**Kick-off: six-axis arc welding robot arm**

Our cell builders need a floor-standing six-axis arc welding robot arm, complete with wire feeder and torch. It will weld small steel frames and pipes by turns at two stations, so that one can be loaded while the other is welded. We plan 400 a year at a middle price.

**Work**
- Payload is 5 kg at the tool flange, with a further 12 kg of welding equipment carried on the arm.
- Reach is 1411 mm from the vertical axis to the wrist centre.
- The torch must work pointing down over tables up to 900 mm high, out to 800 mm from the vertical axis.
- The arm must swing through at least 270° about the vertical axis.
- The first three axes must reach 130°/s and the wrist axes 300°/s.
- Repeatability is ±0.1 mm.
- Welding current is 350 A at 60% duty. None of it may pass through the arm's bearings.

**Surroundings**
- The arm stands among spatter and grinding dust, protected to IP54.
- Its footprint on the floor stays within 650 x 550 mm.
- The complete machine weighs no more than 300 kg, so that a small forklift can place it.

**What it connects to**
- Tools follow ISO 9409-1-40-4-M6.
- Our existing cabinet supplies 400 V servo outputs and 24 V brake outputs through one motor cable. One data cable carries 24 V and RS-422.

**Safety and service**
- If a drive runs away at full speed, the first three axes must be stopped mechanically. Parts that are cheap to renew may be spent in doing so.
- After a motor change, a fitter must be able to find the zero of every axis on site, without measuring the cell.

The choice of processes and suppliers is open.

---

## What the tables ask of the skeleton

Links of 600 and 620 mm, a 120 mm elbow offset and a shoulder 180 mm out give 180 + 600 + √(620² + 120²) = 1411 mm.

The torch neck is bent by 22°. With the nozzle pointing straight down, its tip lies 585 mm below the wrist centre and 352 mm to one side. Over a 900 mm table the wrist is therefore 1485 mm above the floor. A 450 mm pedestal puts the shoulder at 850 mm, and the wrist then reaches 180 + √(1231² − 635²) = 1235 mm out.

| Choice | Taken | Alternative | Why it loses |
|---|---|---|---|
| Stand | 450 mm pedestal | Base on the floor | Tip reaches less than 420 mm out over that table with the neck turned inward |
| Link arm | One link, offset to the side | Link in the middle plane | At A3 −15° the arm's motor end swings into it |
| Wrist motors | Behind the elbow | In the wrist | 9.6 kg at 0.62 m adds 58 N m to A3 |
| Main reducers | Cycloidal | Planetary | 3 arcminutes of play is 1.2 mm at full reach |
| Torch hose | Outside the wrist | Through its middle | Three drive shafts run there |

The link's inner face lies 150 mm from the arm's middle plane. The arm casting's rear is 136 mm to each side, so it passes with 14 mm to spare.

## Torque at full stretch

I take the 5 kg load 0.4 m from the wrist centre. First mass estimates are 18 kg for the link arm, 29 kg for the arm with its motors and 8 kg for the wrist. A2 then holds 9.81 × (18×0.30 + 29×0.57 + 12×0.42 + 8×1.17 + 5×1.62) = 436 N m.

| Axis | Needs | Drive gives, rated / peak | Rated torque limited by | Motor speed at full axis speed |
|---|---|---|---|---|
| A1 | About 68 kg m² to accelerate | 412 / 1029 N m | Reducer, 126:1 | 3234 rpm at 154°/s |
| A2 | 436 N m | 600 / 1500 | Reducer, 121:1 | 3106 rpm at 154°/s |
| A3 | 86 N m with the feeder off | 225 / 612 | Motor, 94:1 | 3572 rpm at 228°/s |
| A4 | 50 N × 0.4 m = 20 N m | 56 / 137 | Motor, 80:1 | 4573 rpm at 343°/s |
| A5 | 20 N m | 34 / 74 | Reducer, 80:1 | 5120 rpm at 384°/s |
| A6 | 50 N × 0.15 m = 7.5 N m | 16 / 34 | Reducer, 50:1 | 6008 rpm at 721°/s |

At rated torque A1 reaches full speed in 2.69 / (412/68) = 0.44 s. The reducers' own bearings carry the links; their moment ratings are to be confirmed with the supplier.

At A2's peak torque the link arm, a 122 x 68 mm box with 9 mm walls, sees less than 20 MPa, against a fatigue strength of about 60 MPa for A356-T6; fatigue at its holes and hubs has yet to be worked out. The pedestal's 240 x 8 mm square tube tilts by 0.04 mrad, or 0.06 mm at full reach.

## Three wrist drives through one forearm

Three motors lie side by side at 90 mm pitch on the arm's rear. Concentric shafts run forward: 20 mm outside for A4, 15 mm for A5 and 10 mm for A6. The outer motors drive through toothed belts; the middle one is coupled directly.

- A4 turns the fork through a hollow strain wave reducer.
- A5 goes through one mitre pair and a belt to a flat strain wave reducer on the bend axis.
- A6 goes through a mitre pair, a belt and a second mitre pair to the reducer behind the flange.

Turning A4 or A5 also moves the axes after it, so the controller must compensate.

A 10 mm shaft held only at its ends, 580 mm apart, whirls near 3600 rpm, and A6 needs 6008. PTFE guide rings near mid-span tie the three shafts together, which lifts this to about 11900 rpm.

Between 20 and 70 °C the aluminium arm outgrows the outer shaft by about 0.2 mm. The shaft's rear bearing therefore slides in its seat, with 1 mm of room.

## Stopping a runaway

A1 at full speed brings ½ × 68 × 2.69² = 246 J. I count on 13 J/cm³ and 57 MPa for solid polyurethane crushed to a third.

- **A1:** a 28 mm cube, less its nine cored cells, takes about 250 J and pushes back with about 40 kN. A dog under the column meets it on a post of the base.
- **A2, rear:** two smaller buffers meet face to face and take about 274 J, against an estimated 252 J.
- **A3:** one small buffer takes about 137 J, against an estimated 100 J.

The buffers press in by their own pegs and are renewed after a hit.

## Keeping current and cables in their place

A phenolic adapter insulates the torch. Acetal rails and glass-filled nylon bushes insulate the feeder. Copper conductors of 6 mm² bond base, column, link and arm, so stray current has a path round the bearings. The duty equals 350 × √0.6 = 271 A without end, which three 16 mm² cores share in the torch hose.

The A1 motor stands on its axis, so the eighteen motor, brake and resolver cables can't rise through the middle. They roll in a loop inside the base, bent to about 52 mm, or 7.5 times the thickest cable. A board in the connector box reads the resolvers and answers over RS-422.

## Pieces for 400 machines a year

Dies for large castings don't pay at this number. Sand castings need draft, 3 mm of stock on machined faces and openings for their cores.

| Pieces | Material | Process |
|---|---|---|
| Floor plate, pedestal | Mild steel S235 | Laser-cut and sawn; pedestal welded, its top then ground |
| Base frame | Ductile iron | Sand cast, milled |
| Column, link arm, arm, fork, swivel housing, belt cover | Aluminium A356 | Sand cast, milled |
| Base covers, connector box | Steel DC01 | Laser-cut; covers rolled, box bent and welded |
| Roll housing, rings, motor plate and slides, torch mount | Aluminium 6061-T6 | Turned, milled or sawn |
| Drive shafts | 42CrMo4 | Sawn, ground, milled |
| Tool flange, bearing sleeves, coupling | Steel C45 | Turned |
| Pulleys | Aluminium 7075-T6 | Turned, grooved |
| Buffers | TPU | Injection moulded |
| Adapter; feeder rails | Phenolic laminate; acetal | Turned; sawn |
| Gauge blocks; feelers | 11SMnPb30; stainless 303 | Milled; turned and ground |

Motors with brakes and resolvers, reducers, mitre gears, belts, bearings, seals, feeder, collision sensor and torch are bought.

## Building it and getting back in

The pedestal is welded, then screwed and doweled to the floor plate. The column with its two main reducers is screwed to the base from below, and both go on the pedestal together. Connector box, main motors and link arm follow.

The wrist is built on the bench and slides into the arm. The arm is then screwed to the link, the harness laid with the base still open, and covers, feeder and torch fitted last.

Each half of the base cover comes off with three screws; behind the two lie the cable loop and A1's buffers. Plugged windows give sight of the motor belts. Every axis has a sprung feeler that a probe presses into a notch at zero. On A6 the notch is on the reducer's input, and dots pick the right turn.

## Checked against the brief

| Target | Verdict |
|---|---|
| 5 kg, plus 12 kg on the arm | Drive torques met; bearing ratings to be confirmed |
| Reach 1411 mm | Met |
| Torch down at 900 mm height, 800 mm out | Met: 880 mm, even with the torch neck turned inward |
| Swing 270° | Met: 310° as drawn; A1's larger buffers may take some of the spare 40° |
| Two stations by turns | The swing covers two opposite tables, 180° apart; how the loader is kept safe from the arm must be agreed with the cell builders |
| 130 and 300°/s | Met by gearing: 154 and 343°/s at the slowest axes |
| ±0.1 mm | To be tested |
| 350 A at 60% duty, none of it in the bearings | Insulation and bonds provided; cable heating and stray current to be tested |
| IP54 | To be tested: the cable slot stays open over a drained drum, where the only live parts are sheathed cables; a brush seal must close it if harmful dust gets in. The outside cables must also be tried against spatter |
| Footprint | Met: 580 x 486 mm; the connector box overhangs it higher up |
| 300 kg | Met by estimate: 239 kg |
| Tool flange and cabinet connections | Met by layout: four M6 on a 40 mm circle, one motor and one data cable; the cabinet's pins and currents (5 A for A1 and A2) are to be confirmed, and the data link is to be tested |
| Mechanical stops | Not yet met: A1, A3 and A2's rear stop hold by energy sum only if the drive is cut before the hit, A1 and A2 with under a tenth in hand on estimated energies, to be tested; A2's front stop comes only after the arm has landed, and isn't shown to hold |
| Zero found on site | Provided on all six axes; to be tested |
| Middle price | Not costed; castings and bought parts must be priced before release |

Weak spots that must be cured before release (the model still has the small buffers, the unstrengthened stop parts and A2's late front stop with its single buffer):
- A1's margin is only a few joules. A drive that still pushed at rated torque would add 412 × 0.13 rad = 54 J, so as drawn the cabinet must cut it first. After a full-speed hit the dog must be inspected, as its fillet may yield locally. The buffers must grow until they also absorb the drive's push at peak torque while they are crushed: at least 246 + 1029 × 0.13 = 380 J on A1, 252 + 1500 × 0.20 = 552 J at A2's rear and 100 + 612 × 0.16 = 198 J on A3, and more if they get longer. Dog, post, ribs and pin must be strengthened for the higher forces, which have yet to be worked out, and A1 must keep 270° of swing.
- A2's front stop has one 137 J buffer and relies on the arm landing first. The stop must move up to an angle that the raised arm reaches clear of the floor, with a second buffer to meet the first face to face, as at the rear; the energy of a hit there has to be worked out.

Weak spots that stay open:
- A hit on A5 can make its reducer skip teeth, so the wrist must then be checked and zeroed. The load on its teeth has to be worked out, and the buffers enlarged if it is too high.
- A4 and A6 have only software limits. The brief asks for no more, but a runaway can tear the torch hose; the buyer must say whether it may be spent.
- With both of these at the ends of their travel, the torch hose bends to an estimated 50 mm radius, which shortens its life. Their travel must be cut or the hose lengthened until the bend suits its supplier.
- Some folded poses bring links together, and programs must avoid them. Whether the cabinet can block these poses is a question for the buyer.

design.py (build123d, millimetres) builds the pieces and their assembly, and ends with product, the parts list, where each made piece names the folder of its shop programs. Its other words: bodies: what moves as one, the first standing still; joins: how the copies of a body hold; joints: a tree, each at 0 in the pose drawn; after: joints that move first; stops: copies that meet at the end of a range; couples: gears, screws, belts and cables; springs: their two ends; cables: drawn only; order: each copy with the way it comes from, and how far; show: about six seconds of the product at work; stands: false if it is held, hung or bolted down; mounted: what a wall, door or bench holds; carries: the load of its use; yearly: how many are made in a year; spec: the ratings, loads, sizes and flows of such a product; drives: what moves each axis; tools: tool points with their payload; unit: two parts of one bought reducer or screw; harnesses: wires and cables with their ends, holds and runs, cut to length; tolerances: datums, sizes and fits that matter, by piece. Part 1 of 5:

FILE: design.py
"""Six-axis arc welding robot: 5 kg payload, 1411 mm reach, on its pedestal, with wire feeder and torch."""

import functools
import math
from bisect import bisect
from collections import defaultdict, namedtuple
from itertools import accumulate

from build123d import *


# ---------------------------------------------------------------- skeleton
PEDESTAL_HEIGHT = 450
SHOULDER_OUT, SHOULDER_UP = 180, 400
LINK_LENGTH, ELBOW_OFFSET, ARM_LENGTH, FLANGE_OUT = 600, 120, 620, 115
POSE = {"A1": 3, "A2": -79, "A3": 113, "A4": -15, "A5": 42, "A6": 36}
RANGE = {"A1": (-155, 155), "A2": (-180, 65), "A3": (-15, 158), "A4": (-350, 350), "A5": (-130, 130), "A6": (-350, 350)}
ZERO = {"A1": 0, "A2": -90, "A3": 90, "A4": 0, "A5": 90, "A6": 0}  # where each gauge finds its notch
OVERTRAVEL, A1_OVERTRAVEL = 2, 1.5  # from a software limit to its buffer


def link_in_column(a2):
    return Pos(SHOULDER_OUT, 0, SHOULDER_UP) * Rot(0, a2 + 90, 0)


def arm_in_link(a3):
    return Pos(0, 0, LINK_LENGTH) * Rot(0, a3 - 90, 0) * Pos(0, 0, ELBOW_OFFSET)


# In each link's frame x points forward, y to the motor side and z up.
BASE = Pos(0, 0, PEDESTAL_HEIGHT) * Rot(0, 0, 180)
COLUMN = BASE * Rot(0, 0, POSE["A1"])
LINK = COLUMN * link_in_column(POSE["A2"])
ARM = LINK * arm_in_link(POSE["A3"])
FORK = ARM * Pos(ARM_LENGTH, 0, 0) * Rot(POSE["A4"], 0, 0)
SWIVEL = FORK * Rot(0, POSE["A5"], 0)
TOOL = SWIVEL * Rot(POSE["A6"], 0, 0)

# ---------------------------------------------------------------- standard sizes
PITCH = {3: 0.5, 4: 0.7, 5: 0.8, 6: 1, 8: 1.25, 10: 1.5, 12: 1.75, 16: 2}
TAP_DRILL = {3: 2.5, 4: 3.3, 5: 4.2, 6: 5, 8: 6.8, 10: 8.5, 12: 10.2, 16: 14}
CLEARANCE = {3: 3.4, 4: 4.5, 5: 5.5, 6: 6.6, 8: 9, 10: 11, 12: 13.5, 16: 17.5}
CAP_HEAD = {3: (5.5, 2.5), 4: (7, 3), 5: (8.5, 4), 6: (10, 5), 8: (13, 6), 10: (16, 8), 12: (18, 10), 16: (24, 14)}  # head, key
CLINCH = {3: (4.2, 6.3, 1.5), 4: (5.4, 7.9, 2), 5: (6.4, 8.7, 2)}  # shank, body, height
LEAD_IN = 0.5
PILOT_PLAY = 0.04  # comes off each spigot
SHAFT_PRESS, SEAT_PRESS = 0.01, 0.01  # k5 and M7 at the bearings
PULLEY_PRESS = 0.018  # N7 where an outer ring turns in an aluminium pulley
C3_BEARINGS = ("6800", "6802", "6902")  # both of their rings stay tight when warm
DRILL_POINT, JIG_POINT = 140, 118
DRAFT = 1.5
STOCK = 3  # on cast faces that are machined
CENTRE = ((0, 0),)

# Reducers stand on their input end
Reducer = namedtuple("Reducer", "body flange flange_from flange_to case hub length circle count screw hub_circle hub_count hub_screw ratio")
BASE_GEAR = Reducer(130, 159, 14, 36, 58, 112, 65, 145, 12, 6, 84, 8, 10, 126)
SHOULDER_GEAR = Reducer(151, 183, 14, 38, 62, 128, 69.5, 168, 12, 8, 96, 8, 10, 121)
ELBOW_GEAR = Reducer(112, 133, 14, 34, 55, 94, 62, 123, 12, 5, 68, 8, 8, 94)
BEND_GEAR = Reducer(72, 94, 10, 18, 21, 62, 26, 84, 12, 4, 50, 8, 6, 80)
TURN_GEAR = Reducer(60, 86, 20, 28, 28, 48, 33, 74, 12, 4, 36, 4, 4, 50)
# A hat-type unit, which stands on its output: flange and body turn with the flexspline. The hub is the fixed circular spline,
# tapped from its own end, outside the 63.5 mm mesh
ROLL_GEAR = Reducer(90, 126, 0, 8, 30, 85, 62, 114, 12, 5, 75, 12, 4, 80)

# Servo motors stand on their flange; sockets: (plug, distance from the rear end, sideways place)
Motor = namedtuple("Motor", "side length flange pilot circle screw shaft shaft_length key sockets plug_way")
A2_MOTOR = Motor(115, 193, 12, 95, 130, 8, 19, 40, 6, (("M23", 62, -24), ("M17", 18, -24)), (0, 1, 0))
A1_MOTOR = A2_MOTOR._replace(sockets=(("M23", 60, 20), ("M17", 18, 20)), plug_way=(0, -12, -5))
A3_MOTOR = Motor(96, 198, 10, 80, 108, 6, 19, 40, 6, (("M23", 58, -18), ("M17", 18, -18)), (0, 1, 0))
WRIST_MOTOR = Motor(88, 165, 8, 50, 100, 5, 11, 23, 4, (("M17", 20, 12), ("M17", 20, -12)), (0, 0, -1))
PLUG = {"M23": (26, 62, 23), "M17": (21, 52, 17)}  # diameter, length, thread
SOCKET_RISE, SOCKET_REACH, SOCKET_THREAD = 19, 20, 8
MOTOR_SEAL = (30, 47, 7)  # DIN 3760
O_RING_CORD, O_RING_GROOVE, O_RING_AT = 2, 1.55, 6
BEARING = {"6800": (10, 19, 5), "6802": (15, 24, 5), "6804": (20, 32, 7), "6805": (25, 37, 7), "6807": (35, 47, 7), "6902": (15, 28, 7),
           "6202": (15, 35, 11), "6300": (10, 35, 11), "6302": (15, 42, 13)}


# ---------------------------------------------------------------- drawing aids
def facing(way, x=0, y=0, z=0):
    """The plane through a point that looks along "+X" ... "-Z"."""
    normal = Vector(*[(way[1] == axis) * (1 if way[0] == "+" else -1) for axis in "XYZ"])
    return Plane((x, y, z), x_dir=(0, 1, 0) if way[1] == "X" else (1, 0, 0), z_dir=normal)


def polar(radius, angle):
    return radius * math.cos(math.radians(angle)), radius * math.sin(math.radians(angle))


def ring(circle, count, first=None):
    """Points on a pitch circle; the first lies half a step off the x axis unless it is given."""
    return [polar(circle / 2, (180 / count if first is None else first) + k * 360 / count) for k in range(count)]


def corners(x, y):
    return [(x, y), (-x, y), (-x, -y), (x, -y)]


def turned(profile, plane=Plane.XY, mode=Mode.ADD):
    """Revolves (diameter, height) points about the plane's normal."""
    face = Face(Wire.make_polygon([plane.from_local_coords((d / 2, 0, z)) for d, z in profile]))
    revolve(face, Axis(plane.origin, plane.z_dir), mode=mode)


def rod(d, z0, z1, plane=Plane.XY, at=CENTRE, mode=Mode.ADD):
    add([Solid.make_cylinder(d / 2, z1 - z0, plane.shift_origin(plane.from_local_coords(p)).offset(z0)) for p in at], mode=mode)


def flutes(d, count, width, z0, z1):
    """Finger grooves round a nut or a grip, a third as deep as their cutter is wide."""
    rod(width, z0, z1, at=ring(d + width / 3, count), mode=Mode.SUBTRACT)


def cone(d, height, plane, draft=DRAFT, mode=Mode.ADD):
    """A drafted round boss that stands on the plane."""
    turned([(0, 0), (d, 0), (d - 2 * height * math.tan(math.radians(draft)), height), (0, height)], plane, mode)


def block(x0, x1, y0, y1, z0, z1, plane=Plane.XY, mode=Mode.ADD):
    add(plane * Solid.make_box(x1 - x0, y1 - y0, z1 - z0, Plane((x0, y0, z0))), mode=mode)


def outline(points, radius=0):
    face = Face(Wire.make_polygon(points))
    return face.fillet_2d(radius, face.vertices()) if radius else face


def oblong(x0, x1, y0, y1, radius=0):
    return outline([(x0, y0), (x1, y0), (x1, y1), (x0, y1)], radius)


def hull(circles, grow=0):
    """The face inside a band round circles (x, y, radius), which are listed counter-clockwise."""
    circles = [(x, y, r + grow) for x, y, r in circles]
    pairs = list(zip(circles, circles[1:] + circles[:1]))
    leave = [math.atan2(b[1] - a[1], b[0] - a[0]) - math.acos((a[2] - b[2]) / math.dist(a[:2], b[:2])) for a, b in pairs]
    on = lambda c, t: (c[0] + c[2] * math.cos(t), c[1] + c[2] * math.sin(t))
    edges = []
    for k, (a, b) in enumerate(pairs):
        middle = leave[k - 1] + (leave[k] - leave[k - 1]) % math.tau / 2
        edges += [Edge.make_three_point_arc(on(a, leave[k - 1]), on(a, middle), on(a, leave[k])), Edge.make_line(on(a, leave[k]), on(b, leave[k]))]
    return Face(Wire(edges))


def arc_slot(radius, width, start, end):
    """A curved slot with round ends about the origin."""
    inner, outer, middle = radius - width / 2, radius + width / 2, (start + end) / 2
    tip = lambda angle, turn: Vector(polar(radius, angle)) + Vector(polar(width / 2, angle + turn))
    return Face(Wire([Edge.make_three_point_arc(*three) for three in (
        (polar(outer, start), polar(outer, middle), polar(outer, end)), (polar(outer, end), tip(end, 90), polar(inner, end)),
        (polar(inner, end), polar(inner, middle), polar(inner, start)), (polar(inner, start), tip(start, -90), polar(outer, start)))]))


def prism(face, z0, z1, plane=Plane.XY, mode=Mode.ADD):
    extrude(plane.offset(z0) * face, z1 - z0, dir=plane.z_dir, mode=mode)


def drafted(circles, height, plane=Plane.XY, draft=DRAFT, mode=Mode.ADD):
    """A boss with the outline hull(circles) that narrows away from the plane; the height may be negative."""
    lean = abs(height) * math.tan(math.radians(draft))
    loft([plane * hull(circles), plane.offset(height) * hull(circles, -lean)], ruled=True, mode=mode)


def pad(x0, x1, y0, y1, radius):
    """The corner circles of a rounded rectangle."""
    return [(x0 + radius, y0 + radius, radius), (x1 - radius, y0 + radius, radius), (x1 - radius, y1 - radius, radius), (x0 + radius, y1 - radius, radius)]


# Bent sheet of one width: its path is straight lengths and bends (angle, inner radius), from the plane's origin along x.
# Its holes are (step of the path, face in that step's plane).
Strip = namedtuple("Strip", "thickness width path plane holes")


def along_step(strip, step, share=1):
    """From the start of a step of the path to a share of its length."""
    if not isinstance(step, tuple):
        return Pos(step * share, 0, 0)
    reach = step[1] + strip.thickness if step[0] > 0 else -step[1]
    return Pos(0, 0, reach) * Rot(0, -step[0] * share, 0) * Pos(0, 0, -reach)


def panel(strip, index):
    """The place where a step of the path starts, on the underside; a fraction goes so far into the step."""
    steps = enumerate(strip.path[:math.ceil(index)])
    return functools.reduce(lambda place, step: place * along_step(strip, step[1], min(index - step[0], 1)), steps, strip.plane.location)


def bent(strip):
    edges = []
    for lift in (0, strip.thickness):
        for k, step in enumerate(strip.path):
            a, b, c = [(panel(strip, k) * along_step(strip, step, share) * Pos(0, 0, lift)).position for share in (0, 0.5, 1)]
            edges.append(Edge.make_three_point_arc(a, b, c) if isinstance(step, tuple) else Edge.make_line(a, c))
    edges += [Edge.make_line(end.position, (end * Pos(0, 0, strip.thickness)).position) for end in (panel(strip, 0), panel(strip, len(strip.path)))]
    extrude(Face(Wire.combine(edges, 1e-6)[0]), strip.width, dir=strip.plane.y_dir)
    for index, face in strip.holes:
        prism(face, -1, strip.thickness + 1, Plane(panel(strip, index)), Mode.SUBTRACT)


def disc(d, x=0, y=0):
    return Pos(x, y) * Face(Wire.make_circle(d / 2))


# A turned piece: its outside and its bore as (diameter, height) points, both listed upward.
Round = namedtuple("Round", "outside inside", defaults=((),))


def stepped(start, *steps, bore=False, edge=0.3):
    """A profile from steps (diameter, height at which it ends), with a chamfer on each free corner."""
    way, points = 1 if bore else -1, []
    for k, (d, end) in enumerate(steps):
        free = [not 0 <= j < len(steps) or way * (steps[j][0] - d) > 2 * edge for j in (k - 1, k + 1)]
        points += [(d + way * 2 * edge, start), (d, start + edge)] if free[0] else [(d, start)]
        points += [(d, end - edge), (d + way * 2 * edge, end)] if free[1] else [(d, end)]
        start = end
    return points


def lathe(piece):
    turned([*piece.outside, *(piece.inside or [(0, piece.outside[0][1]), (0, piece.outside[-1][1])])[::-1]])


# Machined features go down from their plane. The programs are written from the same lists.
Seat = namedtuple("Seat", "name plane d depth fit island at", defaults=(False, 0, CENTRE))  # fit: H7, with a lead-in
Pocket = namedtuple("Pocket", "name plane circles depth")  # its outline is hull(circles)
Holes = namedtuple("Holes", "name plane at d depth kind point", defaults=("drilled", DRILL_POINT))  # kind: drilled, tapped or reamed


def faced(name, plane, d, stock=STOCK + 2, island=0, at=CENTRE):
    """Takes the stock off a round face that lies in the plane."""
    return Seat(name, plane.offset(stock), d, stock, False, island, at)


def drilled_depth(holes):
    return holes.depth + {"drilled": 0, "reamed": 1.5, "tapped": 2 * PITCH.get(holes.d, 0)}[holes.kind]


def drill_size(holes):
    return {"drilled": holes.d, "reamed": round(holes.d - 0.2, 1), "tapped": TAP_DRILL.get(holes.d)}[holes.kind]


def machine(cuts):
    for cut in cuts:
        if isinstance(cut, Pocket):
            prism(hull(cut.circles), -cut.depth, 0, cut.plane, Mode.SUBTRACT)
            continue
        if isinstance(cut, Seat):
            mouth = [(cut.d + 2 * LEAD_IN, 0), (cut.d, -LEAD_IN)] if cut.fit else [(cut.d, 0)]
            profile = [(cut.island, 0), *mouth, (cut.d, -cut.depth), (cut.island, -cut.depth)]
        else:
            d, depth = drill_size(cut), drilled_depth(cut)
            pilot = [(d, -cut.depth), (d, -depth)] if d < cut.d else []
            profile = [(0, 0), (cut.d, 0), (cut.d, -cut.depth), *pilot, (0, -depth - d / 2 / math.tan(math.radians(cut.point / 2)))]
        tool = Solid.revolve(Face(Wire.make_polygon([(d / 2, 0, z) for d, z in profile])), 360, Axis.Z)
        add([cut.plane.location * Pos(*p) * tool for p in cut.at], mode=Mode.SUBTRACT, clean=False)


def named(cuts, name):
    return next(cut for cut in cuts if cut.name == name)


def section(x, y0, y1, z0, z1, n, mid, slope):
    """The outline across X at x: y0 to y1 wide at height mid, z0 to z1 high. n: 2 an ellipse, 6 nearly square. Both halves lean in by slope."""
    y, half, edges = (y0 + y1) / 2, (y1 - y0) / 2, []
    for high in (z1 - mid, z0 - mid):
        lean = min(slope * abs(high), 0.6 * half)
        turns = [k * math.pi / 400 for k in range(401)]
        rise = [abs(math.sin(t)) ** (2 / n) if 0 < k < 400 else 0 for k, t in enumerate(turns)]
        fine = [Vector(x, y + (half - lean * r) * math.copysign(abs(math.cos(t)) ** (2 / n), math.cos(t)), mid + high * r) for t, r in zip(turns, rise)]
        run = [0, *accumulate((b - a).length for a, b in zip(fine, fine[1:]))]
        spots = [(bisect(run, s := run[-1] * k / 12) - 1, s) for k in range(1, 12)]
        points = [fine[0], *(fine[i] + (fine[i + 1] - fine[i]) * ((s - run[i]) / (run[i + 1] - run[i])) for i, s in spots), fine[-1]]
        ways = [Vector(0, -lean, way * high).normalized() * (run[-1] / 12) for way in (1, -1)]
        edges.append(Edge.make_spline(points, ways, parameters=list(range(13)), scale=False))
    return Wire(edges)


def barrel_end(row, depth, axis):
    """Rows that close an end over depth, as a barrel about "y" or "z"."""
    x, y0, y1, z0, z1, n, mid = row
    y, out = (y0 + y1) / 2, []
    for f in (0.12, 0.2, 0.3, 0.4, 0.5, 0.6, 0.7, 0.8, 0.87, 0.93, 0.97, 0.99, 1):
        fy, fz = (1, f) if axis == "y" else (f, 1 - (1 - f) ** 4 * 1.3)
        out.append((x + depth * (1 - math.sqrt(1 - f * f)), y + (y0 - y) * fy, y + (y1 - y) * fy, mid + (z0 - mid) * fz, mid + (z1 - mid) * fz, n, mid))
    return out


def even(rows):
    """Rows at even steps, on curves that pass through the given ones and never overshoot them."""
    steps = [math.hypot(b[0] - a[0], max(abs(v - u) for u, v in zip(a[1:5], b[1:5]))) for a, b in zip(rows, rows[1:])]
    rates = [[(v - u) / h for u, v in zip(a, b)] for a, b, h in zip(rows, rows[1:], steps)]
    slopes = [rates[0], *([2 * p * q / (p + q) if p * q > 0 else 0 for p, q in zip(a, b)] for a, b in zip(rates, rates[1:])), rates[-1]]
    out, count = [], min(max(round(sum(steps) / 15), 20), 40)
    for i in range(count):
        s, k = i * sum(steps) / (count - 1), 0
        while k < len(steps) - 1 and s > steps[k]:
            s, k = s - steps[k], k + 1
        t, h = s / steps[k], steps[k]
        out.append([(1 + 2 * t) * (1 - t) ** 2 * a + t * (1 - t) ** 2 * h * p + t * t * (3 - 2 * t) * b + t * t * (t - 1) * h * q
                    for a, b, p, q in zip(rows[k], rows[k + 1], slopes[k], slopes[k + 1])])
    return out


def sculpted(rows, start=None, end=None, at=Plane.XY):
    """A smooth, drafted solid along X through rows (x, y0, y1, z0, z1, n, mid). start, end: (radius, axis) of a barrel that closes that end."""
    if start:
        rows = barrel_end(rows[0], *start) + rows[1:]
    if end:
        rows = rows[:-1] + barrel_end(rows[-1], -end[0], end[1])[::-1]
    rows = even(rows)
    near = [(rows[max(k - 1, 0)], rows[min(k + 1, len(rows) - 1)]) for k in range(len(rows))]
    steep = [min(math.hypot(1, max(abs(b[1] - a[1]), abs(b[2] - a[2])) / (b[0] - a[0])), 4) for a, b in near]
    return Solid.make_loft([at * section(*r, math.tan(math.radians(DRAFT)) * s) for r, s in zip(rows, steep)])


def symmetric(rows):
    """Full rows from (x, half width, half height, n)."""
    return [(x, -w, w, -h, h, n, 0) for x, w, h, n in rows]


# ---------------------------------------------------------------- stops, gauges and clips: sizes that the castings share
# The buffers are moulded polyurethane on a peg of their own, with no metal in them. Crushed to a third, at 13 J/cm3 and 57 MPa,
# a small one takes 138 J at 28 kN and a large one 257 J at 41 kN. At full speed, with rotor and falling weight, A1 brings 246 J to a large one,
# A3 100 J to a small one, and A2 252 J to the two small ones that meet face to face at its rear stop (27 kN).
# On the pedestal, the arm lands before A2 reaches its front stop.
BUFFER_SIDE, BUFFER_HEIGHT = 24, 22
THROAT_BUFFER_D, THROAT_BUFFER_HEIGHT, THROAT_PEG_LENGTH = 24, 9, 5  # the round ones of A5
A1_BUFFER_SIDE, A1_BUFFER_HEIGHT, BUFFER_PEG, PEG_LENGTH, PEG_GRIP = 28, 28, 8, 7, 0.3
STOP_RADIUS, STOP_END, REAR_STOP_END, STOP_BACKING = 12.5, -136, -138.5, 22  # the stops of A2 are cast ribs: 70 MPa in the rear one's root at 27 kN
STOP_PIN_LENGTH, STOP_PIN_SUNK, STOP_BOSS = 110, 45, 24  # at 16 kN, 550 MPa in the pin of A3 and 150 MPa in its bore
STOP_PIN_PRESS = 0.03  # an R7 bore for the m6 pin
GAUGE_LENGTH, GAUGE_WIDTH, GAUGE_HEIGHT = 54, 22, 10
GAUGE_SCREWS = [(19, 0), (-19, 0)]
FEELER_D, FEELER_GAP, FEELER_STROKE, NOTCH_D = 4, 1, 2.4, 4
FEELERS = {"Long feeler": 41, "Feeler": 30, "Medium feeler": 22.5, "Short feeler": 12}  # from a gauge's seat to the track of its notch
FEELER_OF = {"A1": "Long feeler", "A2": "Feeler", "A3": "Feeler", "A4": "Short feeler", "A5": "Short feeler", "A6": "Medium feeler"}
GAUGE_REACH = {axis: FEELERS[name] for axis, name in FEELER_OF.items()}
A1_GAUGE_AT = (-162, 38)
TRACK_RADIUS, TRACK_Y, TRACK_WIDTH = {"A2": 89, "A3": 55}, -94, 19  # on the hubs of the link arm
CLIP_WALL, CLIP_WIDTH = 2.5, 16
TRUNK_BORE, BRANCH_BORE, SUPPLY_BORE = 30, 25, 50  # clips of the cables of six motors, of four, and of the welding supply
EARTH_SEAT = 20  # a bare face under each earth screw


def clip_reach(bore):
    """From the middle of a clip to its screw."""
    return bore / 2 + 10


def gauge_cuts(plane, wall, stock=0):
    """The feeler runs in a reamed guide in the link itself, so the play of the block's screws doesn't shift the zero."""
    seat = pad(-GAUGE_LENGTH / 2 - 4, GAUGE_LENGTH / 2 + 4, -GAUGE_WIDTH / 2 - 1, GAUGE_WIDTH / 2 + 1, 9)
    return [*[Pocket("gauge seat", plane.offset(stock), seat, stock)] * bool(stock),
            Holes("gauge screws", plane, GAUGE_SCREWS, 4, 7, "tapped"), Holes("feeler guide", plane, CENTRE, FEELER_D, wall, "reamed")]


def notch(plane):
    """The conical notch that a feeler drops into at the axis's zero"""
    return Holes("zero notch", plane, CENTRE, NOTCH_D, 0.35, point=JIG_POINT)


def zero_mark(plane):
    """Dots on both sides of A6, which pick the right one of its input's fifty turns"""
    return Holes("zero mark", plane, CENTRE, 2, 0.3)


def grease_cuts(plane, at, wall):
    """Plugged holes into a gear room: grease is pressed in at one and leaves by the other. The room is a bath, four fifths full
    of semi-fluid NLGI 0 gear grease, which runs back to the teeth in every pose"""
    return [Holes("plug seats", plane.offset(5), at, 10, 5, point=JIG_POINT), Holes("grease plugs", plane, at, 8, 12, "tapped"), Holes("grease passages", plane, at, 5, wall)]


def motor_cuts(name, plane, motor):
    """Pilot, seal seat and screw holes of a main motor."""
    return [Seat(f"{name} motor pilot", plane, motor.pilot, 4, True),
            Seat(f"{name} seal seat", plane.offset(-4), MOTOR_SEAL[1], MOTOR_SEAL[2] + 3, True),
            Holes(f"{name} motor screws", plane, ring(motor.circle, 4), motor.screw, 2 * motor.screw, "tapped")]


def reducer_cuts(name, plane, gear):
    return [Seat(f"{name} reducer pilot", plane, gear.body, gear.flange_from + 1, True),
            Holes(f"{name} reducer screws", plane, ring(gear.circle, gear.count), gear.screw, 2 * gear.screw + 3, "tapped")]


def oil_cuts(name, plane, depth, passage=6):
    """The thread of a plug, and its passage to the oil."""
    if depth < 20:
        return [Holes(name, plane, CENTRE, 10, depth, "tapped")]
    return [Holes(name, plane, CENTRE, 10, 15, "tapped"), Holes(f"{name} passage", plane, CENTRE, passage, depth)]


def earth_cuts(plane, at, stock=STOCK + 2):
    return [faced("earth seats", plane, EARTH_SEAT, stock, at=at), Holes("earth screws", plane, at, 5, 16, "tapped")]


def radial(plane, radius, angle):
    """The plane that looks outward from a circle about the given plane's normal."""
    return Plane(plane.location * Rot(0, 0, angle) * facing("+X", radius).location)


def seal_weep(face, motor, radius, angle):
    """What passes the seal of a lying motor runs out here, and not into its brake"""
    return Holes("seal weep hole", radial(face.offset(-5.5), radius, angle), CENTRE, CLEARANCE[6], radius - motor.pilot / 2 + 3, point=JIG_POINT)


# ---------------------------------------------------------------- base frame
FOOTPRINT, FOOT_HEIGHT, FOOT_LOBE, BASE_BOLT, BOLT_SEAT = 324, 18, 26, 128, 13
BASE_DOWELS = [(98, 138), (-98, -138)]
COVER_RADIUS, COVER_FROM, COVER_TO = 159, 26, 214  # the covers pass over the heads of the base's bolts
KERB_TOP, BRIDGE_FROM = 32, 158  # a kerb behind the covers and a bridge over the box shut the drum
POST_SIDE, POST_INSIDE, POST_REAR, POST_SCREWS = 96, 68, -172, [(-154, 48), (-154, 152)]
BOX_SCREWS, BOND_SCREW, BASE_EARTHS = [(-154, 72), (-154, 128)], (-154, 192), [(-122, -24), (-108, 20)]
FRONT_SCREW_UP, FRONT_PILLAR_TOP = 168, 180
A1_MOTOR_FACE, A1_INPUT_REACH = 267, 65
A1_CASE_FACE = A1_MOTOR_FACE - A1_INPUT_REACH - BASE_GEAR.flange_from
A1_HUB_FACE = A1_MOTOR_FACE - A1_INPUT_REACH - BASE_GEAR.length
HUB_PILOT, HUB_FLOOR, BASE_DECK, BASE_HOLLOW_D = 4, 16, 26, 132
# The stop of A1 stands on the far side, out of the cable loop's way: 235 MPa in the head of its post at 41 kN
A1_STOP_ANGLE, A1_STOP_RADIUS, A1_STOP_UP, A1_BUFFER_ANGLE = -90, 141, 202, 10.5
A1_STOP_TOP = A1_STOP_UP + A1_BUFFER_SIDE / 2
BASE_CAST_TOP = A1_STOP_TOP + 2
A1_BUFFER_SEATS = [Plane(Rot(0, 0, A1_STOP_ANGLE + side * A1_BUFFER_ANGLE) * facing(way, A1_STOP_RADIUS, -side * A1_BUFFER_HEIGHT / 2, A1_STOP_UP).location)
                   for way, side in (("+Y", 1), ("-Y", -1))]
# The oil of A1 runs down through the carrier and a sealed port in the deck, and out of a plug behind the far cover
DRAIN_BORE, DRAIN_O_RING, DRAIN_ANGLE, DRAIN_DOWN = 8, 15, 225, 13
LOOP_RADIUS, LOOP_START = 128, 128  # where the cable loop of A1 is clipped to the foot
# The wall of the box lies on a milled face, and the tab on its other side on a cored one
NEAR_POST_SIDE, FAR_POST_SIDE = (Pocket("post side", facing(way, -150, side * (POST_SIDE + 8), 124), pad(-40, 16, -105, 105, 11), 8) for way, side in (("+Y", 1), ("-Y", -1)))
BASE_CUTS = [
    faced("mounting face", facing("-Z"), 430, island=100),
    faced("carrier screw seats", facing("-Z", z=A1_HUB_FACE - BASE_DECK), 106, island=62),
    Holes("bolt holes", facing("-Z"), corners(BASE_BOLT, BASE_BOLT), CLEARANCE[12], FOOT_HEIGHT + 1),
    Holes("dowel holes", facing("-Z"), [(x, -y) for x, y in BASE_DOWELS], 10, FOOT_HEIGHT + 1, "reamed"),
    faced("bolt seats", facing("+Z", z=BOLT_SEAT), 28, FOOT_HEIGHT - BOLT_SEAT + 0.5, at=corners(BASE_BOLT, BASE_BOLT)),
    faced("earth seat", facing("+Z", z=FOOT_HEIGHT - 2), 40, 2.5, at=BASE_EARTHS),
    Pocket("bridge top", facing("+Z", z=COVER_TO + STOCK + 1), pad(-180, -130, -112, 112, 11), STOCK + 1),
    faced("post top", facing("+Z", *polar(A1_STOP_RADIUS, A1_STOP_ANGLE), A1_STOP_TOP), 50, STOCK + 1),
    *[cut for seat in A1_BUFFER_SEATS for cut in (
        Pocket("buffer seat", Plane(seat.origin, x_dir=seat.z_dir, z_dir=(0, 0, 1)).offset(A1_BUFFER_SIDE / 2 + STOCK + 1), pad(0, 30, -28, 28, 11), A1_BUFFER_SIDE + STOCK + 1.5),
        Holes("buffer peg", seat, CENTRE, BUFFER_PEG, PEG_LENGTH + 1, point=JIG_POINT))],
    notch(facing("+Z", *A1_GAUGE_AT, COVER_TO)),
    faced("deck", facing("+Z", z=A1_HUB_FACE + HUB_PILOT), 160),
    Seat("carrier pilot", facing("+Z", z=A1_HUB_FACE + HUB_PILOT), BASE_GEAR.hub, HUB_PILOT, True),
    Holes("carrier screws", facing("+Z", z=A1_HUB_FACE), ring(BASE_GEAR.hub_circle, BASE_GEAR.hub_count), CLEARANCE[10], BASE_DECK + 1),
    Seat("drain seal", facing("+Z", z=A1_HUB_FACE), DRAIN_O_RING + 2 * O_RING_CORD, O_RING_GROOVE),
    Holes("drain port", facing("+Z", z=A1_HUB_FACE), CENTRE, DRAIN_BORE, DRAIN_DOWN + 3),
    *oil_cuts("A1 drain", radial(facing("+Z", z=A1_HUB_FACE - DRAIN_DOWN), 75, DRAIN_ANGLE), 75, 7),
    FAR_POST_SIDE,
    *[Holes("box screws", facing(way, y=side * POST_SIDE), [(x, -side * z) for x, z in POST_SCREWS + BOX_SCREWS], 6, 14, "tapped") for way, side in (("+Y", 1), ("-Y", -1))],
    Holes("bonding screw", facing("-Y", y=-POST_SIDE), [BOND_SCREW], 8, 15, "tapped"),
    Holes("weep holes", facing("-Z", z=A1_HUB_FACE - BASE_DECK - STOCK), ring(48, 8), CLEARANCE[6], BASE_DECK + 12),
    Holes("drain holes", facing("+Z", z=FOOT_HEIGHT), ring(200, 4), CLEARANCE[6], FOOT_HEIGHT + 5),
    Holes("earth screws", facing("+Z", z=FOOT_HEIGHT - 2), BASE_EARTHS, 5, 10, "tapped"),
    Holes("cover screw", facing("+X", COVER_RADIUS, 0, FRONT_SCREW_UP), CENTRE, 6, 18, "tapped"),
    Holes("clip screw", facing("+Z", z=FOOT_HEIGHT), [polar(LOOP_RADIUS - clip_reach(TRUNK_BORE), LOOP_START)], 6, 12, "tapped")]


def base_hollow():
    with BuildPart() as hollow:
        cone(BASE_HOLLOW_D, A1_HUB_FACE - BASE_DECK, facing("+Z", z=-STOCK), 2)
        fillet(hollow.edges().filter_by(GeomType.CIRCLE).sort_by(Axis.Z)[-1], 6)
    return hollow.part


def drum_room(z, radius):
    """Takes away what lies inside a radius at that height, with draft."""
    turned([(0, 0), (2 * radius, 0), (2 * radius + 8, 200), (0, 200)], facing("+Z", z=z), Mode.SUBTRACT)


@functools.cache
def base_skin():
    on_foot, height = facing("+Z", z=FOOT_HEIGHT), BASE_CAST_TOP - FOOT_HEIGHT
    with BuildPart() as portal:
        drafted(pad(POST_REAR, -134, -POST_SIDE - 6, POST_SIDE + 6, 6), height, on_foot, 1.1)
        drum_room(FOOT_HEIGHT, COVER_RADIUS - 2.5)
        prism(oblong(-POST_INSIDE, POST_INSIDE, 0, BRIDGE_FROM, 10), POST_REAR - 1, -120, Plane.YZ, Mode.SUBTRACT)
    with BuildPart() as casting:
        lobes = [(x, y, FOOT_LOBE) for x, y in corners(BASE_BOLT, BASE_BOLT)]
        drafted([c for lobe in lobes for c in (lobe, (0, 0, FOOTPRINT / 2))], FOOT_HEIGHT + STOCK, facing("+Z", z=-STOCK))
        drafted(pad(POST_REAR - 2, -120, -106, 106, 8), FOOT_HEIGHT + STOCK, facing("+Z", z=-STOCK))
        turned([(0, 0), (172, 0), (160, 3), (156, 9), (148, A1_HUB_FACE - 11), (0, A1_HUB_FACE - 11)], on_foot)
        turned([(303, FOOT_HEIGHT), (316, FOOT_HEIGHT), (315, KERB_TOP), (305, KERB_TOP)])
        add(portal.part)
        machine([NEAR_POST_SIDE])
        for side in (1, -1):
            cone(12, KERB_TOP - FOOT_HEIGHT - 1, facing("+Z", -133, side * 87, FOOT_HEIGHT))  # blends the kerb into the posts
        # The pillar of the covers' screw, with ramps that the cable loop slides over
        drafted([(*polar(151.5, -24), 5.5), (147.2, 0, 10), (*polar(151.5, 24), 5.5)], FRONT_PILLAR_TOP - FOOT_HEIGHT, on_foot, 1.1)
        # The stop post, and the wings that carry its load out to two of the bolts
        level = lambda z: Plane.XY.rotated((0, 0, A1_STOP_ANGLE)).offset(z)
        loft([level(FOOT_HEIGHT) * oblong(123.5, 157.5, -23, 23, 6), level(BASE_CAST_TOP) * oblong(127.2, 153.8, -18, 18, 2)])
        loft([level(z) * hull([(*polar(radius, k * step), half) for k in range(-2, 3)]) for z, radius, step, half in ((FOOT_HEIGHT, 147, 16, 10), (A1_STOP_UP - 20, A1_STOP_RADIUS, 4, 8))])
    return casting.part


def make_base_frame():
    with BuildPart() as part:
        add(base_skin())
        add(base_hollow(), mode=Mode.SUBTRACT)
        machine(BASE_CUTS)
    return part.part


# ---------------------------------------------------------------- rotating column
SKIRT_D, SKIRT_FROM, SKIRT_TO = 330, 218, 256
COLUMN_NEAR, COLUMN_FAR = 100, -82
COLUMN_PROFILE = [(108, 262, 16), (SHOULDER_OUT, SHOULDER_UP, 107), (-104, 294, 22), (-108, 252, 16)]
A2_MOTOR_FACE = 45
LINK_FACE = -85  # the carriers of A2 and A3 end here
A2_CASE_FACE = LINK_FACE + SHOULDER_GEAR.length - SHOULDER_GEAR.flange_from
A2_CORE = SHOULDER_GEAR.flange - 3
RIM_LUGS = [(28, 174), (-84, 156)]  # x, and how far out in y
RIM_LUG_BLEND = [(0, 8), (36, 20)]  # depth and half width: their flanks run out into the skirt
CABLE_SLOT, SLOT_FLARE = (125, 30, 162, 232), 20  # radius, width, from, to; from below it opens toward the hub
LOOP_END, SKIRT_CLIP, SKIRT_EARTHS = 150, 258, (206, 222)  # angles of the clips under and on the skirt, and of the earth screws
# The upper run of the cable loop lies in a channel between the hub and an apron, which keeps it off the buffers and backs the dog
A1_HUB_D, CHANNEL_ROOF, APRON_RADIUS, APRON_THICK, APRON_ENDS = 164, 237, 121, 8, (-60, 136)
LOOP_CLIP = Plane(Rot(0, 0, LOOP_END) * Pos(A1_HUB_D / 2 + 0.5, 0, 194) * Rot(0, 91, 0))
DOG_REACH, DOG_FILLET = 155, 7  # the dog of A1 covers the whole face of a buffer: 90 MPa in its root at 41 kN, 200 at the worst spot of a fillet
RIM_HOLES, WELL_WINDOW = (9, 24), [(-76, 279, 9), (-73, 306, 5)]  # angles; x, z, radius


def dog_half(radius):
    """The dog's flanks lie flat on the buffers."""
    left = math.radians(180 - RANGE["A1"][1] - A1_OVERTRAVEL - A1_BUFFER_ANGLE)
    return (radius * math.sin(left) - A1_BUFFER_HEIGHT / 2) / math.cos(left)


# The rear and the front face of the link arm's lugs, each with its buffer: x, z and the way it looks, from the arm's length
LUG_Y, LUG_DRAFT = -128, 1.2
LINK_LUGS = {axis: [Plane(Pos(x, LUG_Y, z) * Rot(0, angle, 0) * Rot(-LUG_DRAFT, 0, 0)) for x, z, angle in faces]
             for axis, faces in (("A2", ((-22, 144, -102), (38, 126, 102))), ("A3", ((-26, 508, -90), (26, 508, 90))))}


def stop_point(face, link):
    """The stops stand where the buffers arrive."""
    point = (link * face.location * Pos(0, 0, BUFFER_HEIGHT + STOP_RADIUS)).position
    return round(point.X, 1), round(point.Z, 1)


FRONT_STOP = stop_point(LINK_LUGS["A2"][1], link_in_column(RANGE["A2"][1] + OVERTRAVEL))
REAR_STOP = Plane(link_in_column(RANGE["A2"][0] - OVERTRAVEL) * LINK_LUGS["A2"][0].location * Pos(0, 0, 2 * BUFFER_HEIGHT) * Rot(0, 180, 0))
A3_STOPS = [stop_point(face, arm_in_link(limit + side * OVERTRAVEL).inverse()) for face, side, limit in zip(LINK_LUGS["A3"], (-1, 1), RANGE["A3"])]
A1_GAUGE = Plane((*A1_GAUGE_AT, COVER_TO + GAUGE_REACH["A1"]), x_dir=(0, 1, 0), z_dir=(0, 0, 1))
A2_GAUGE = Plane((SHOULDER_OUT - TRACK_RADIUS["A2"] - GAUGE_REACH["A2"], TRACK_Y, SHOULDER_UP), x_dir=(0, 0, 1), z_dir=(-1, 0, 0))


def shoulder(way, y):
    return facing(way, SHOULDER_OUT, y, SHOULDER_UP)


COLUMN_CUTS = [
    faced("A1 reducer face", facing("-Z", z=A1_CASE_FACE), 2 * DOG_REACH + 10),
    *reducer_cuts("A1", facing("-Z", z=A1_CASE_FACE), BASE_GEAR),
    Holes("loop clip screw", LOOP_CLIP, CENTRE, 6, 12, "tapped"),
    Pocket("A1 motor face", facing("+Z", z=A1_MOTOR_FACE + 5), pad(-54.5, 54.5, -54.5, 54.5, 10.5), 5),
    *motor_cuts("A1", facing("+Z", z=A1_MOTOR_FACE), A1_MOTOR),
    *gauge_cuts(A1_GAUGE, 39, 5),
    Holes("skirt clip screw", facing("+Z", z=SKIRT_TO + 3), [polar(CABLE_SLOT[0] + clip_reach(BRANCH_BORE), SKIRT_CLIP)], 6, 16, "tapped"),
    faced("skirt clip seat", facing("+Z", z=SKIRT_TO), 52, at=[polar(CABLE_SLOT[0] + 10, SKIRT_CLIP)]),
    *earth_cuts(facing("+Z", z=SKIRT_TO - 1), [polar(152, angle) for angle in SKIRT_EARTHS]),
    Holes("buffer peg", REAR_STOP, CENTRE, BUFFER_PEG, PEG_LENGTH + 1, point=JIG_POINT),
    faced("A2 motor face", shoulder("+Y", A2_MOTOR_FACE), 176),
    *motor_cuts("A2", shoulder("+Y", A2_MOTOR_FACE), A2_MOTOR), seal_weep(shoulder("+Y", A2_MOTOR_FACE), A2_MOTOR, 107, 60),
    faced("barrel face", shoulder("-Y", LINK_FACE + 7), 206, island=A2_CORE - 16),
    Seat("A2 reducer face", shoulder("-Y", COLUMN_FAR), A2_CORE + 2 * STOCK, A2_CASE_FACE - COLUMN_FAR),
    *reducer_cuts("A2", shoulder("-Y", A2_CASE_FACE), SHOULDER_GEAR),
    Pocket("A2 gauge seat", facing("-Y", A2_GAUGE.origin.X, TRACK_Y - 13, SHOULDER_UP), pad(-22, 0, -42, 42, 10.5), COLUMN_FAR - TRACK_Y + 12.5),
    *gauge_cuts(A2_GAUGE, 17),
    *[Holes("rim holes", Plane(Rot(0, 0, angle) * facing("+X", SKIRT_D / 2, 0, 238).location), CENTRE, 6, 12, "tapped") for angle in RIM_HOLES],
    *[Holes("lug screws", facing(way, x, side * out, 238), [(0, -9), (0, 9)], 6, 14, "tapped") for way, side in (("+Y", 1), ("-Y", -1)) for x, out in RIM_LUGS],
    Holes("drain holes", facing("-Z", z=SKIRT_FROM), [(70, -124), (16, 150), (-150, 26)], CLEARANCE[6], 46),
    faced("filler seat", facing("+Z", SHOULDER_OUT, 14, SHOULDER_UP + 106), 62),
    *oil_cuts("A2 filler", facing("+Z", SHOULDER_OUT, 10, SHOULDER_UP + 106), 26),
    *oil_cuts("A2 drain", Plane(shoulder("+X", 10).location * Rot(45, 0, 0)).offset(107), 26),  # a suction tube takes the last of the oil
    *oil_cuts("A1 filler", radial(facing("+Z", z=SKIRT_FROM - 8), A1_HUB_D / 2, 240), 34)]


@functools.cache
def column_skin():
    with BuildPart() as tower:
        drafted(COLUMN_PROFILE, -COLUMN_NEAR, Plane.XZ)
        drafted(COLUMN_PROFILE, -COLUMN_FAR, Plane.XZ, 8)
        cone(211, -COLUMN_FAR, shoulder("-Y", 0), 2.5)
        fillet(tower.faces().sort_by(Axis.Y)[-1].edges(), 5)
        drafted([(0, 0, 108), (400, 0, 220)], 300, facing("+Z", z=SKIRT_FROM), mode=Mode.INTERSECT)
    with BuildPart() as skin:
        turned([(0, SKIRT_FROM), (SKIRT_D, SKIRT_FROM), (SKIRT_D, SKIRT_TO), (0, SKIRT_TO + 8)])
        fillet(skin.edges().filter_by(GeomType.CIRCLE).sort_by(Axis.Z)[-1], 5)
        add(tower.part)
        foot = [(-27, 0, 80), (-50, COLUMN_FAR + 42, 42), (104, COLUMN_FAR + 20, 20), (122, 0, 20), (92, COLUMN_NEAR - 20, 20), (-27, COLUMN_NEAR - 60, 60)]
        loft([facing("+Z", z=z) * hull(foot, grow) for z, grow in ((255, 11), (262, 2.5), (272, -2))])  # blend into the skirt
        for x, out in RIM_LUGS:
            for side in (1, -1):
                loft([Plane.XZ.offset(side * (back - out)) * oblong(x - half, x + half, SKIRT_FROM + 2 - back / 40, SKIRT_TO - 1 + back / 40, 4)
                      for back, half in RIM_LUG_BLEND], ruled=True)
        drafted([(80, FRONT_STOP[1], STOP_RADIUS + 2.4), (*FRONT_STOP, STOP_RADIUS + 2.4)], -STOP_END, Plane.XZ, 1.1)
        loft([REAR_STOP.location * (facing("+Y", y=y - REAR_STOP.origin.Y) * oblong(-half, half, 0, depth, 3)) for y, half, depth in ((COLUMN_FAR + 4, 25, 50), (REAR_STOP_END, 14.5, 22))])
        fillet(skin.edges(Select.NEW), 8)
        for height in (-72, 6):
            drafted(pad(A1_GAUGE_AT[0] - 14, -142, SKIRT_FROM + 1, SKIRT_TO + 3, 4), height, Plane.XZ, 1.1)
        drafted(pad(-2.5, 15, -30, 28, 3), COLUMN_FAR - TRACK_Y + 14, facing("-Y", A2_GAUGE.origin.X, COLUMN_FAR + 2, SHOULDER_UP))
    return skin.part


@functools.cache
def column_well():
    """The room round the A1 motor, which reaches under the barrel."""
    with BuildPart() as well:
        drafted([(-20, 14, 76), (-20, -1, 76), (92, -57, 20), (106, -25, 20), (106, 70, 20)], -260, facing("+Z", z=A1_MOTOR_FACE - 2 + 260), 1)
        fillet(well.faces().sort_by(Axis.Z)[0].edges(), 2)
        drafted(pad(-54, 54, -54, 54, 11), STOCK + 2, facing("+Z", z=A1_MOTOR_FACE - 2), mode=Mode.SUBTRACT)
        x, _, z = REAR_STOP.origin
        prism(hull([(-50, 240, 10), (100, 240, 10), (100, z, 26), (x, z, 26)]), -COLUMN_FAR - STOP_BACKING, 90, Plane.XZ, Mode.SUBTRACT)  # backs the stop
        prism(hull(WELL_WINDOW), -COLUMN_NEAR, -20, Plane.XZ)
        rod(212, -100, 100, shoulder("+Y", 0), mode=Mode.SUBTRACT)
        rod(40, A1_CASE_FACE + 58, A1_MOTOR_FACE + STOCK)
    return well.part


@functools.cache
def column_underside():
    """The hub with the clip's pad, the apron and the dog that hang under the skirt"""
    low, top = A1_CASE_FACE - STOCK, CHANNEL_ROOF + 1
    with BuildPart() as stop:
        prism(arc_slot(APRON_RADIUS, APRON_THICK, *APRON_ENDS), low, top)
        with BuildSketch(Plane.XZ.rotated((0, 0, APRON_ENDS[0] + 1))) as rim:
            add(outline([(APRON_RADIUS, low), (APRON_RADIUS + APRON_THICK / 2, low), (APRON_RADIUS + APRON_THICK / 2, SKIRT_FROM),
                         (SKIRT_D / 2 - 1, SKIRT_FROM), (SKIRT_D / 2 - 1, top), (APRON_RADIUS, top)]))
        revolve(rim.sketch, Axis.Z, APRON_ENDS[1] - APRON_ENDS[0] - 2)
        dog = outline([(-r, side * dog_half(r)) for side in (1, -1) for r in (APRON_RADIUS - 1, DOG_REACH)[::side]], 1.5)
        prism(dog, low, SKIRT_FROM, Plane.XY.rotated((0, 0, A1_STOP_ANGLE)))
        root = stop.edges(Select.LAST).filter_by_position(Axis.Z, SKIRT_FROM - 1, SKIRT_FROM + 1).filter_by_position(Axis.Y, APRON_RADIUS + APRON_THICK, DOG_REACH + 1)
        fillet([*root, *stop.edges(Select.NEW).filter_by(Axis.Z)], DOG_FILLET)
    with BuildPart() as hub:
        cone(A1_HUB_D, top - low, facing("-Z", z=top), 1)
        cone(A1_HUB_D + 10, 8, facing("-Z", z=top), 45)
        drafted(pad(-48, 9, -13, 13, 3), 4, LOOP_CLIP.offset(-4), 20)
        add(stop.part)
    return hub.part

@functools.cache
def column_hollows():
    """The pocket and the oil room of A1, and the rooms of the A2 motor and reducer."""
    with BuildPart() as lower:
        turned([(0, SKIRT_FROM), (268, SKIRT_FROM), (266, SKIRT_FROM + 14), (256, CHANNEL_ROOF), (0, CHANNEL_ROOF)])
        add(column_underside(), mode=Mode.SUBTRACT)
        radius, width, start, end = CABLE_SLOT
        prism(arc_slot(*CABLE_SLOT), SKIRT_FROM, SKIRT_TO + 8)
        loft([facing("+Z", z=z) * arc_slot(radius - inward, width - 2, start, end) for z, inward in ((CHANNEL_ROOF, SLOT_FLARE), (SKIRT_TO, 0))])
        turned([(0, -STOCK), (112, -STOCK), (108, 52), (96, 58), (0, 58)], facing("+Z", z=A1_CASE_FACE))
    with BuildPart() as barrel:
        turned([(0, COLUMN_FAR), (A2_CORE, COLUMN_FAR), (A2_CORE - 3, A2_CASE_FACE - STOCK), (143, A2_CASE_FACE - STOCK),
                (142, -3), (168, -3), (176, 1), (176, 18), (168, 22), (42, 22),
                (40, A2_MOTOR_FACE + STOCK), (180, A2_MOTOR_FACE + STOCK), (187, A2_MOTOR_FACE + 7), (190, COLUMN_NEAR), (0, COLUMN_NEAR)], shoulder("+Y", 0))
    return lower.part, barrel.part


def column_casting():
    with BuildPart() as casting:
        add(column_skin())
        add(column_underside())
        for room in (column_well(), *column_hollows()):
            add(room, mode=Mode.SUBTRACT)
    return casting.part


def make_column():
    with BuildPart() as part:
        add(column_casting())
        machine(COLUMN_CUTS)
    return part.part


# ---------------------------------------------------------------- link arm
LINK_PARTING = -180
ALONG_LINK = Plane((0, 0, 0), x_dir=(0, 0, 1), z_dir=(0, 1, 0))
LINK_ROWS = [(-97, 97, -206, -100, 5), (50, 90, -210, -116, 5), (100, 81, -214, -140, 5), (150, 74, -218, -146, 5.5), (220, 68, -220, -150, 6),
             (330, 64, -220, -150, 6), (460, 61, -218, -150, 6), (530, 61, -214, -147, 5.5), (LINK_LENGTH + 64, 64, -208, -138, 5)]  # z, half width, far, near, n
LINK_WALL, HUB_RELIEF = 9, 6
LINK_HUBS = [(0, 186, 146, SHOULDER_GEAR), (LINK_LENGTH, 118, 96, ELBOW_GEAR)]  # place, boss, recess on the far side
HUB_DOWEL, HUB_DOWEL_PLAY = 8, 0.03
LINK_CLIPS, LINK_CLIP_FACE = [250, 400], -224
LINK_EARTHS = [(32, 314), (32, 336)]
LUG_ROWS = [(-25, 48, 24), (-20, 37, 20), (-16, 28, 15), (-11, 20, 9), (-4, 15, 4), (3, 13, 2), (9, 10, 2), (12, 5, 2)]  # height over the buffers' middle, half width, corner
LINK_CUTS = [
    *[cut for z, boss, recess, gear in LINK_HUBS for cut in (
        faced("hub face", facing("+Y", 0, LINK_FACE + HUB_PILOT, z), boss + 6),
        Seat("carrier pilot", facing("+Y", 0, LINK_FACE + HUB_PILOT, z), gear.hub, HUB_PILOT, True),
        Holes("carrier screws", facing("+Y", 0, LINK_FACE, z), ring(gear.hub_circle, gear.hub_count), CLEARANCE[gear.hub_screw], HUB_FLOOR + STOCK + 1),
        Holes("carrier dowel", facing("+Y", 0, LINK_FACE, z), [(gear.hub_circle / 2, 0)], HUB_DOWEL, HUB_DOWEL + 1, "reamed"),
        Holes("weep hole", facing("+Y", 0, LINK_FACE - HUB_RELIEF, z), ring(28, 4), CLEARANCE[6], HUB_FLOOR),
        faced("screw seats", facing("-Y", 0, LINK_FACE - HUB_FLOOR, z), gear.hub_circle + 21, island=gear.hub_circle - 22))],
    *[Seat("feeler track", facing("+Y", 0, LINK_FACE + HUB_PILOT, z), 2 * radius + 42, TRACK_WIDTH, island=2 * radius) for z, radius in zip((0, LINK_LENGTH), TRACK_RADIUS.values())],
    notch(facing("-X", -TRACK_RADIUS["A2"], TRACK_Y)), notch(facing("-Z", 0, TRACK_Y, LINK_LENGTH - TRACK_RADIUS["A3"])),
    faced("clip seats", facing("-Y", y=LINK_CLIP_FACE), 64, at=[(10, z) for z in LINK_CLIPS]),
    Holes("clip screws", facing("-Y", y=LINK_CLIP_FACE), [(clip_reach(BRANCH_BORE), z) for z in LINK_CLIPS], 6, 17, "tapped"),
    *earth_cuts(facing("-Y", y=LINK_CLIP_FACE), LINK_EARTHS),
    *[Holes("buffer peg", face.offset(1), CENTRE, BUFFER_PEG, PEG_LENGTH + 2, point=JIG_POINT) for faces in LINK_LUGS.values() for face in faces]]


def lug(faces):
    """A round-backed rib between the seats of two buffers, whose flanks sweep out into the arm."""
    def level(rise, half, radius):
        centres = [face.from_local_coords((way * (half - radius), rise, -radius)) for face in faces for way in (1, -1)]
        return Plane.XZ.offset(-LUG_Y - rise) * hull([(p.X, p.Z, radius) for p in centres]).outer_wire()
    return Solid.make_loft([level(*row) for row in LUG_ROWS])


@functools.cache
def link_skin():
    with BuildPart() as skin:
        add(sculpted([(z, -w, w, far, near, n, LINK_PARTING) for z, w, far, near, n in LINK_ROWS], (97, "z"), (64, "z"), ALONG_LINK))
        for z, boss, _, _ in LINK_HUBS:
            cone(boss, LINK_FACE + HUB_PILOT + STOCK - LINK_PARTING - 5, facing("+Y", 0, LINK_PARTING + 5, z), 1.1)
            fillet(skin.edges(Select.NEW), 10)
            cone(48, HUB_RELIEF + HUB_PILOT + STOCK, facing("-Y", 0, LINK_FACE + HUB_PILOT + STOCK, z), 15, Mode.SUBTRACT)
        for faces in LINK_LUGS.values():
            add(lug(faces))
        drafted([(*at, 10) for at in LINK_EARTHS], 13, facing("-Y", y=LINK_CLIP_FACE + 11), 8)
        for z in LINK_CLIPS:
            drafted([(-4, z, 13), (22, z, 13)], 13, facing("-Y", y=LINK_CLIP_FACE + 11), 8)
    return skin.part


@functools.cache
def link_room():
    """Squarer than the skin, so that the wall is as thick in the corners as between them."""
    rows = [(z, LINK_WALL - w, w - LINK_WALL, far + LINK_WALL, near - LINK_WALL, n + 2, LINK_PARTING) for z, w, far, near, n in LINK_ROWS[2:-1]]
    with BuildPart() as room:
        add(sculpted([(30, -52, 52, -198, -135, 4, LINK_PARTING), *rows, (585, -34, 34, -200, -158, 4, LINK_PARTING)], at=ALONG_LINK))
        for z, _, recess, _ in LINK_HUBS:
            cone(recess, LINK_FACE - HUB_FLOOR - STOCK + 225, facing("+Y", 0, -225, z), 1.1)
    return room.part


def make_link_arm():
    with BuildPart() as part:
        add(link_skin())
        add(link_room(), mode=Mode.SUBTRACT)
        machine(LINK_CUTS)
    return part.part


# ---------------------------------------------------------------- arm
ARM_REAR, ARM_FRONT, ARM_FLANGE = -108, 347, 19
ARM_ROWS = [(ARM_REAR - STOCK, 136, 52, 3.6), (-60, 134, 53, 3.4), (20, 104, 55, 2.8), (110, 69, 56, 2.3), (190, 57, 56, 2.05), (260, 58, 58, 2), (320, 66, 66, 2), (334, 67, 67, 2)]
ARM_ROOM = [(ARM_REAR - STOCK - 1, 123, 37, 3.6), (-60, 123, 42, 3.4), (20, 95, 47, 2.8), (110, 60, 48, 2.3), (190, 49, 48, 2.05), (260, 45, 45, 2), (ARM_FRONT + STOCK + 1, 42, 42, 2)]
ARM_NOSE_D, ARM_PILOT = 138, 90
WRIST_BOLTS = [polar(62, 45 + 90 * k + side * 13) for k in range(4) for side in (1, -1)]
A3_MOTOR_FACE = 30
A3_CASE_FACE = LINK_FACE + ELBOW_GEAR.length - ELBOW_GEAR.flange_from
EAR_RADIUS, EAR_FAR = 75, -78
BULKHEAD = (-48, -37)
# The A4 reducer alone locates the outer shaft. Its rear bearing slides in an H7 seat, clear of the shoulder, as the warm arm outgrows the shaft
BEARING_FLOAT = 1
BULKHEAD_FACE = facing("-X", BULKHEAD[0] + BEARING_FLOAT)
MOTOR_PITCH = 90
PLATE_SCREWS = [*corners(45, 44), *corners(108, 35.5)]
FEEDER_PADS, FEEDER_PAD_TOP = [(x, y) for x in (55, -80) for y in (32, -32)], 68
A6_SET_SCREW, A5_SET_SCREW, A4_SET_SCREW = -90, -75.5, -55.5
ARM_CLIP = (150, -10, -60)
ARM_EARTH = (108, 0)
A3_GAUGE = facing("-Z", 0, TRACK_Y, -ELBOW_OFFSET - TRACK_RADIUS["A3"] - GAUGE_REACH["A3"])
BELT_WINDOWS, WINDOW_D, WINDOW_SEAT = [(-71, 74), (-71, -74)], 40, 46  # for guiding each motor belt on, and plucking it
STOP_PIN_SEAT = facing("-Y", A3_STOPS[1][0], EAR_FAR + 3, A3_STOPS[1][1])


def elbow(way, y):
    return facing(way, 0, y, -ELBOW_OFFSET)


ARM_CUTS = [
    faced("feeder pads", facing("+Z", z=FEEDER_PAD_TOP), 40, at=FEEDER_PADS),
    Holes("feeder screws", facing("+Z", z=FEEDER_PAD_TOP), FEEDER_PADS, 8, 14, "tapped"),
    Holes("key holes", facing("+Z", z=54), [(x, 0) for x in (A6_SET_SCREW, A5_SET_SCREW, A4_SET_SCREW)], 8, 18, "tapped"),
    faced("window seats", facing("+Z", z=WINDOW_SEAT), WINDOW_D + 7, 8, at=BELT_WINDOWS),
    Seat("belt windows", facing("+Z", z=WINDOW_SEAT), WINDOW_D, 14, at=BELT_WINDOWS),
    *gauge_cuts(A3_GAUGE, 17, 4),
    faced("clip seat", facing("-Z", ARM_CLIP[0] + 10, *ARM_CLIP[1:]), 60),
    Holes("clip screw", facing("-Z", *ARM_CLIP), [(clip_reach(BRANCH_BORE), 0)], 6, 15, "tapped"),
    *earth_cuts(facing("-Z", *ARM_EARTH, ARM_CLIP[2]), CENTRE),
    Pocket("A3 motor face", elbow("+Y", A3_MOTOR_FACE + 9), pad(-64, 64, -54, 80, 21), 9),
    *motor_cuts("A3", elbow("+Y", A3_MOTOR_FACE), A3_MOTOR), seal_weep(elbow("+Y", A3_MOTOR_FACE), A3_MOTOR, EAR_RADIUS, 70),
    Seat("A3 reducer face", elbow("-Y", EAR_FAR - 6), 136, A3_CASE_FACE - EAR_FAR + 6),
    *reducer_cuts("A3", elbow("-Y", A3_CASE_FACE), ELBOW_GEAR),
    faced("stop pin seat", STOP_PIN_SEAT, 2 * STOP_RADIUS + 5),
    Seat("stop pin bore", STOP_PIN_SEAT, 2 * STOP_RADIUS - STOP_PIN_PRESS, STOP_PIN_SUNK, True),
    Holes("drift hole", STOP_PIN_SEAT.offset(-STOP_PIN_SUNK), CENTRE, 8.5, 12),
    Pocket("rear face", facing("-X", ARM_REAR - 5), pad(-150, 150, -66, 66, 41), 5),
    faced("bulkhead face", BULKHEAD_FACE, 52, BEARING_FLOAT + 1),
    Seat("shaft bearing", BULKHEAD_FACE, BEARING["6804"][1], BEARING["6804"][2], True),
    Holes("plate screws", facing("-X", ARM_REAR), PLATE_SCREWS, 5, 12, "tapped"),
    faced("front face", facing("+X", ARM_FRONT), ARM_NOSE_D + 6, island=70),
    Seat("wrist pilot", facing("+X", ARM_FRONT), ARM_PILOT, 6, True),
    Holes("wrist screws", facing("+X", ARM_FRONT), WRIST_BOLTS, CLEARANCE[6], ARM_FLANGE + 1),
    *[cut for name, angle in (("A3 filler", 205), ("A3 drain", 240)) for cut in oil_cuts(
        name, Plane(elbow("-Y", -4).from_local_coords(polar(EAR_RADIUS, angle)), x_dir=(0, 1, 0), z_dir=Plane.XZ.from_local_coords(polar(1, angle))), 19)]]
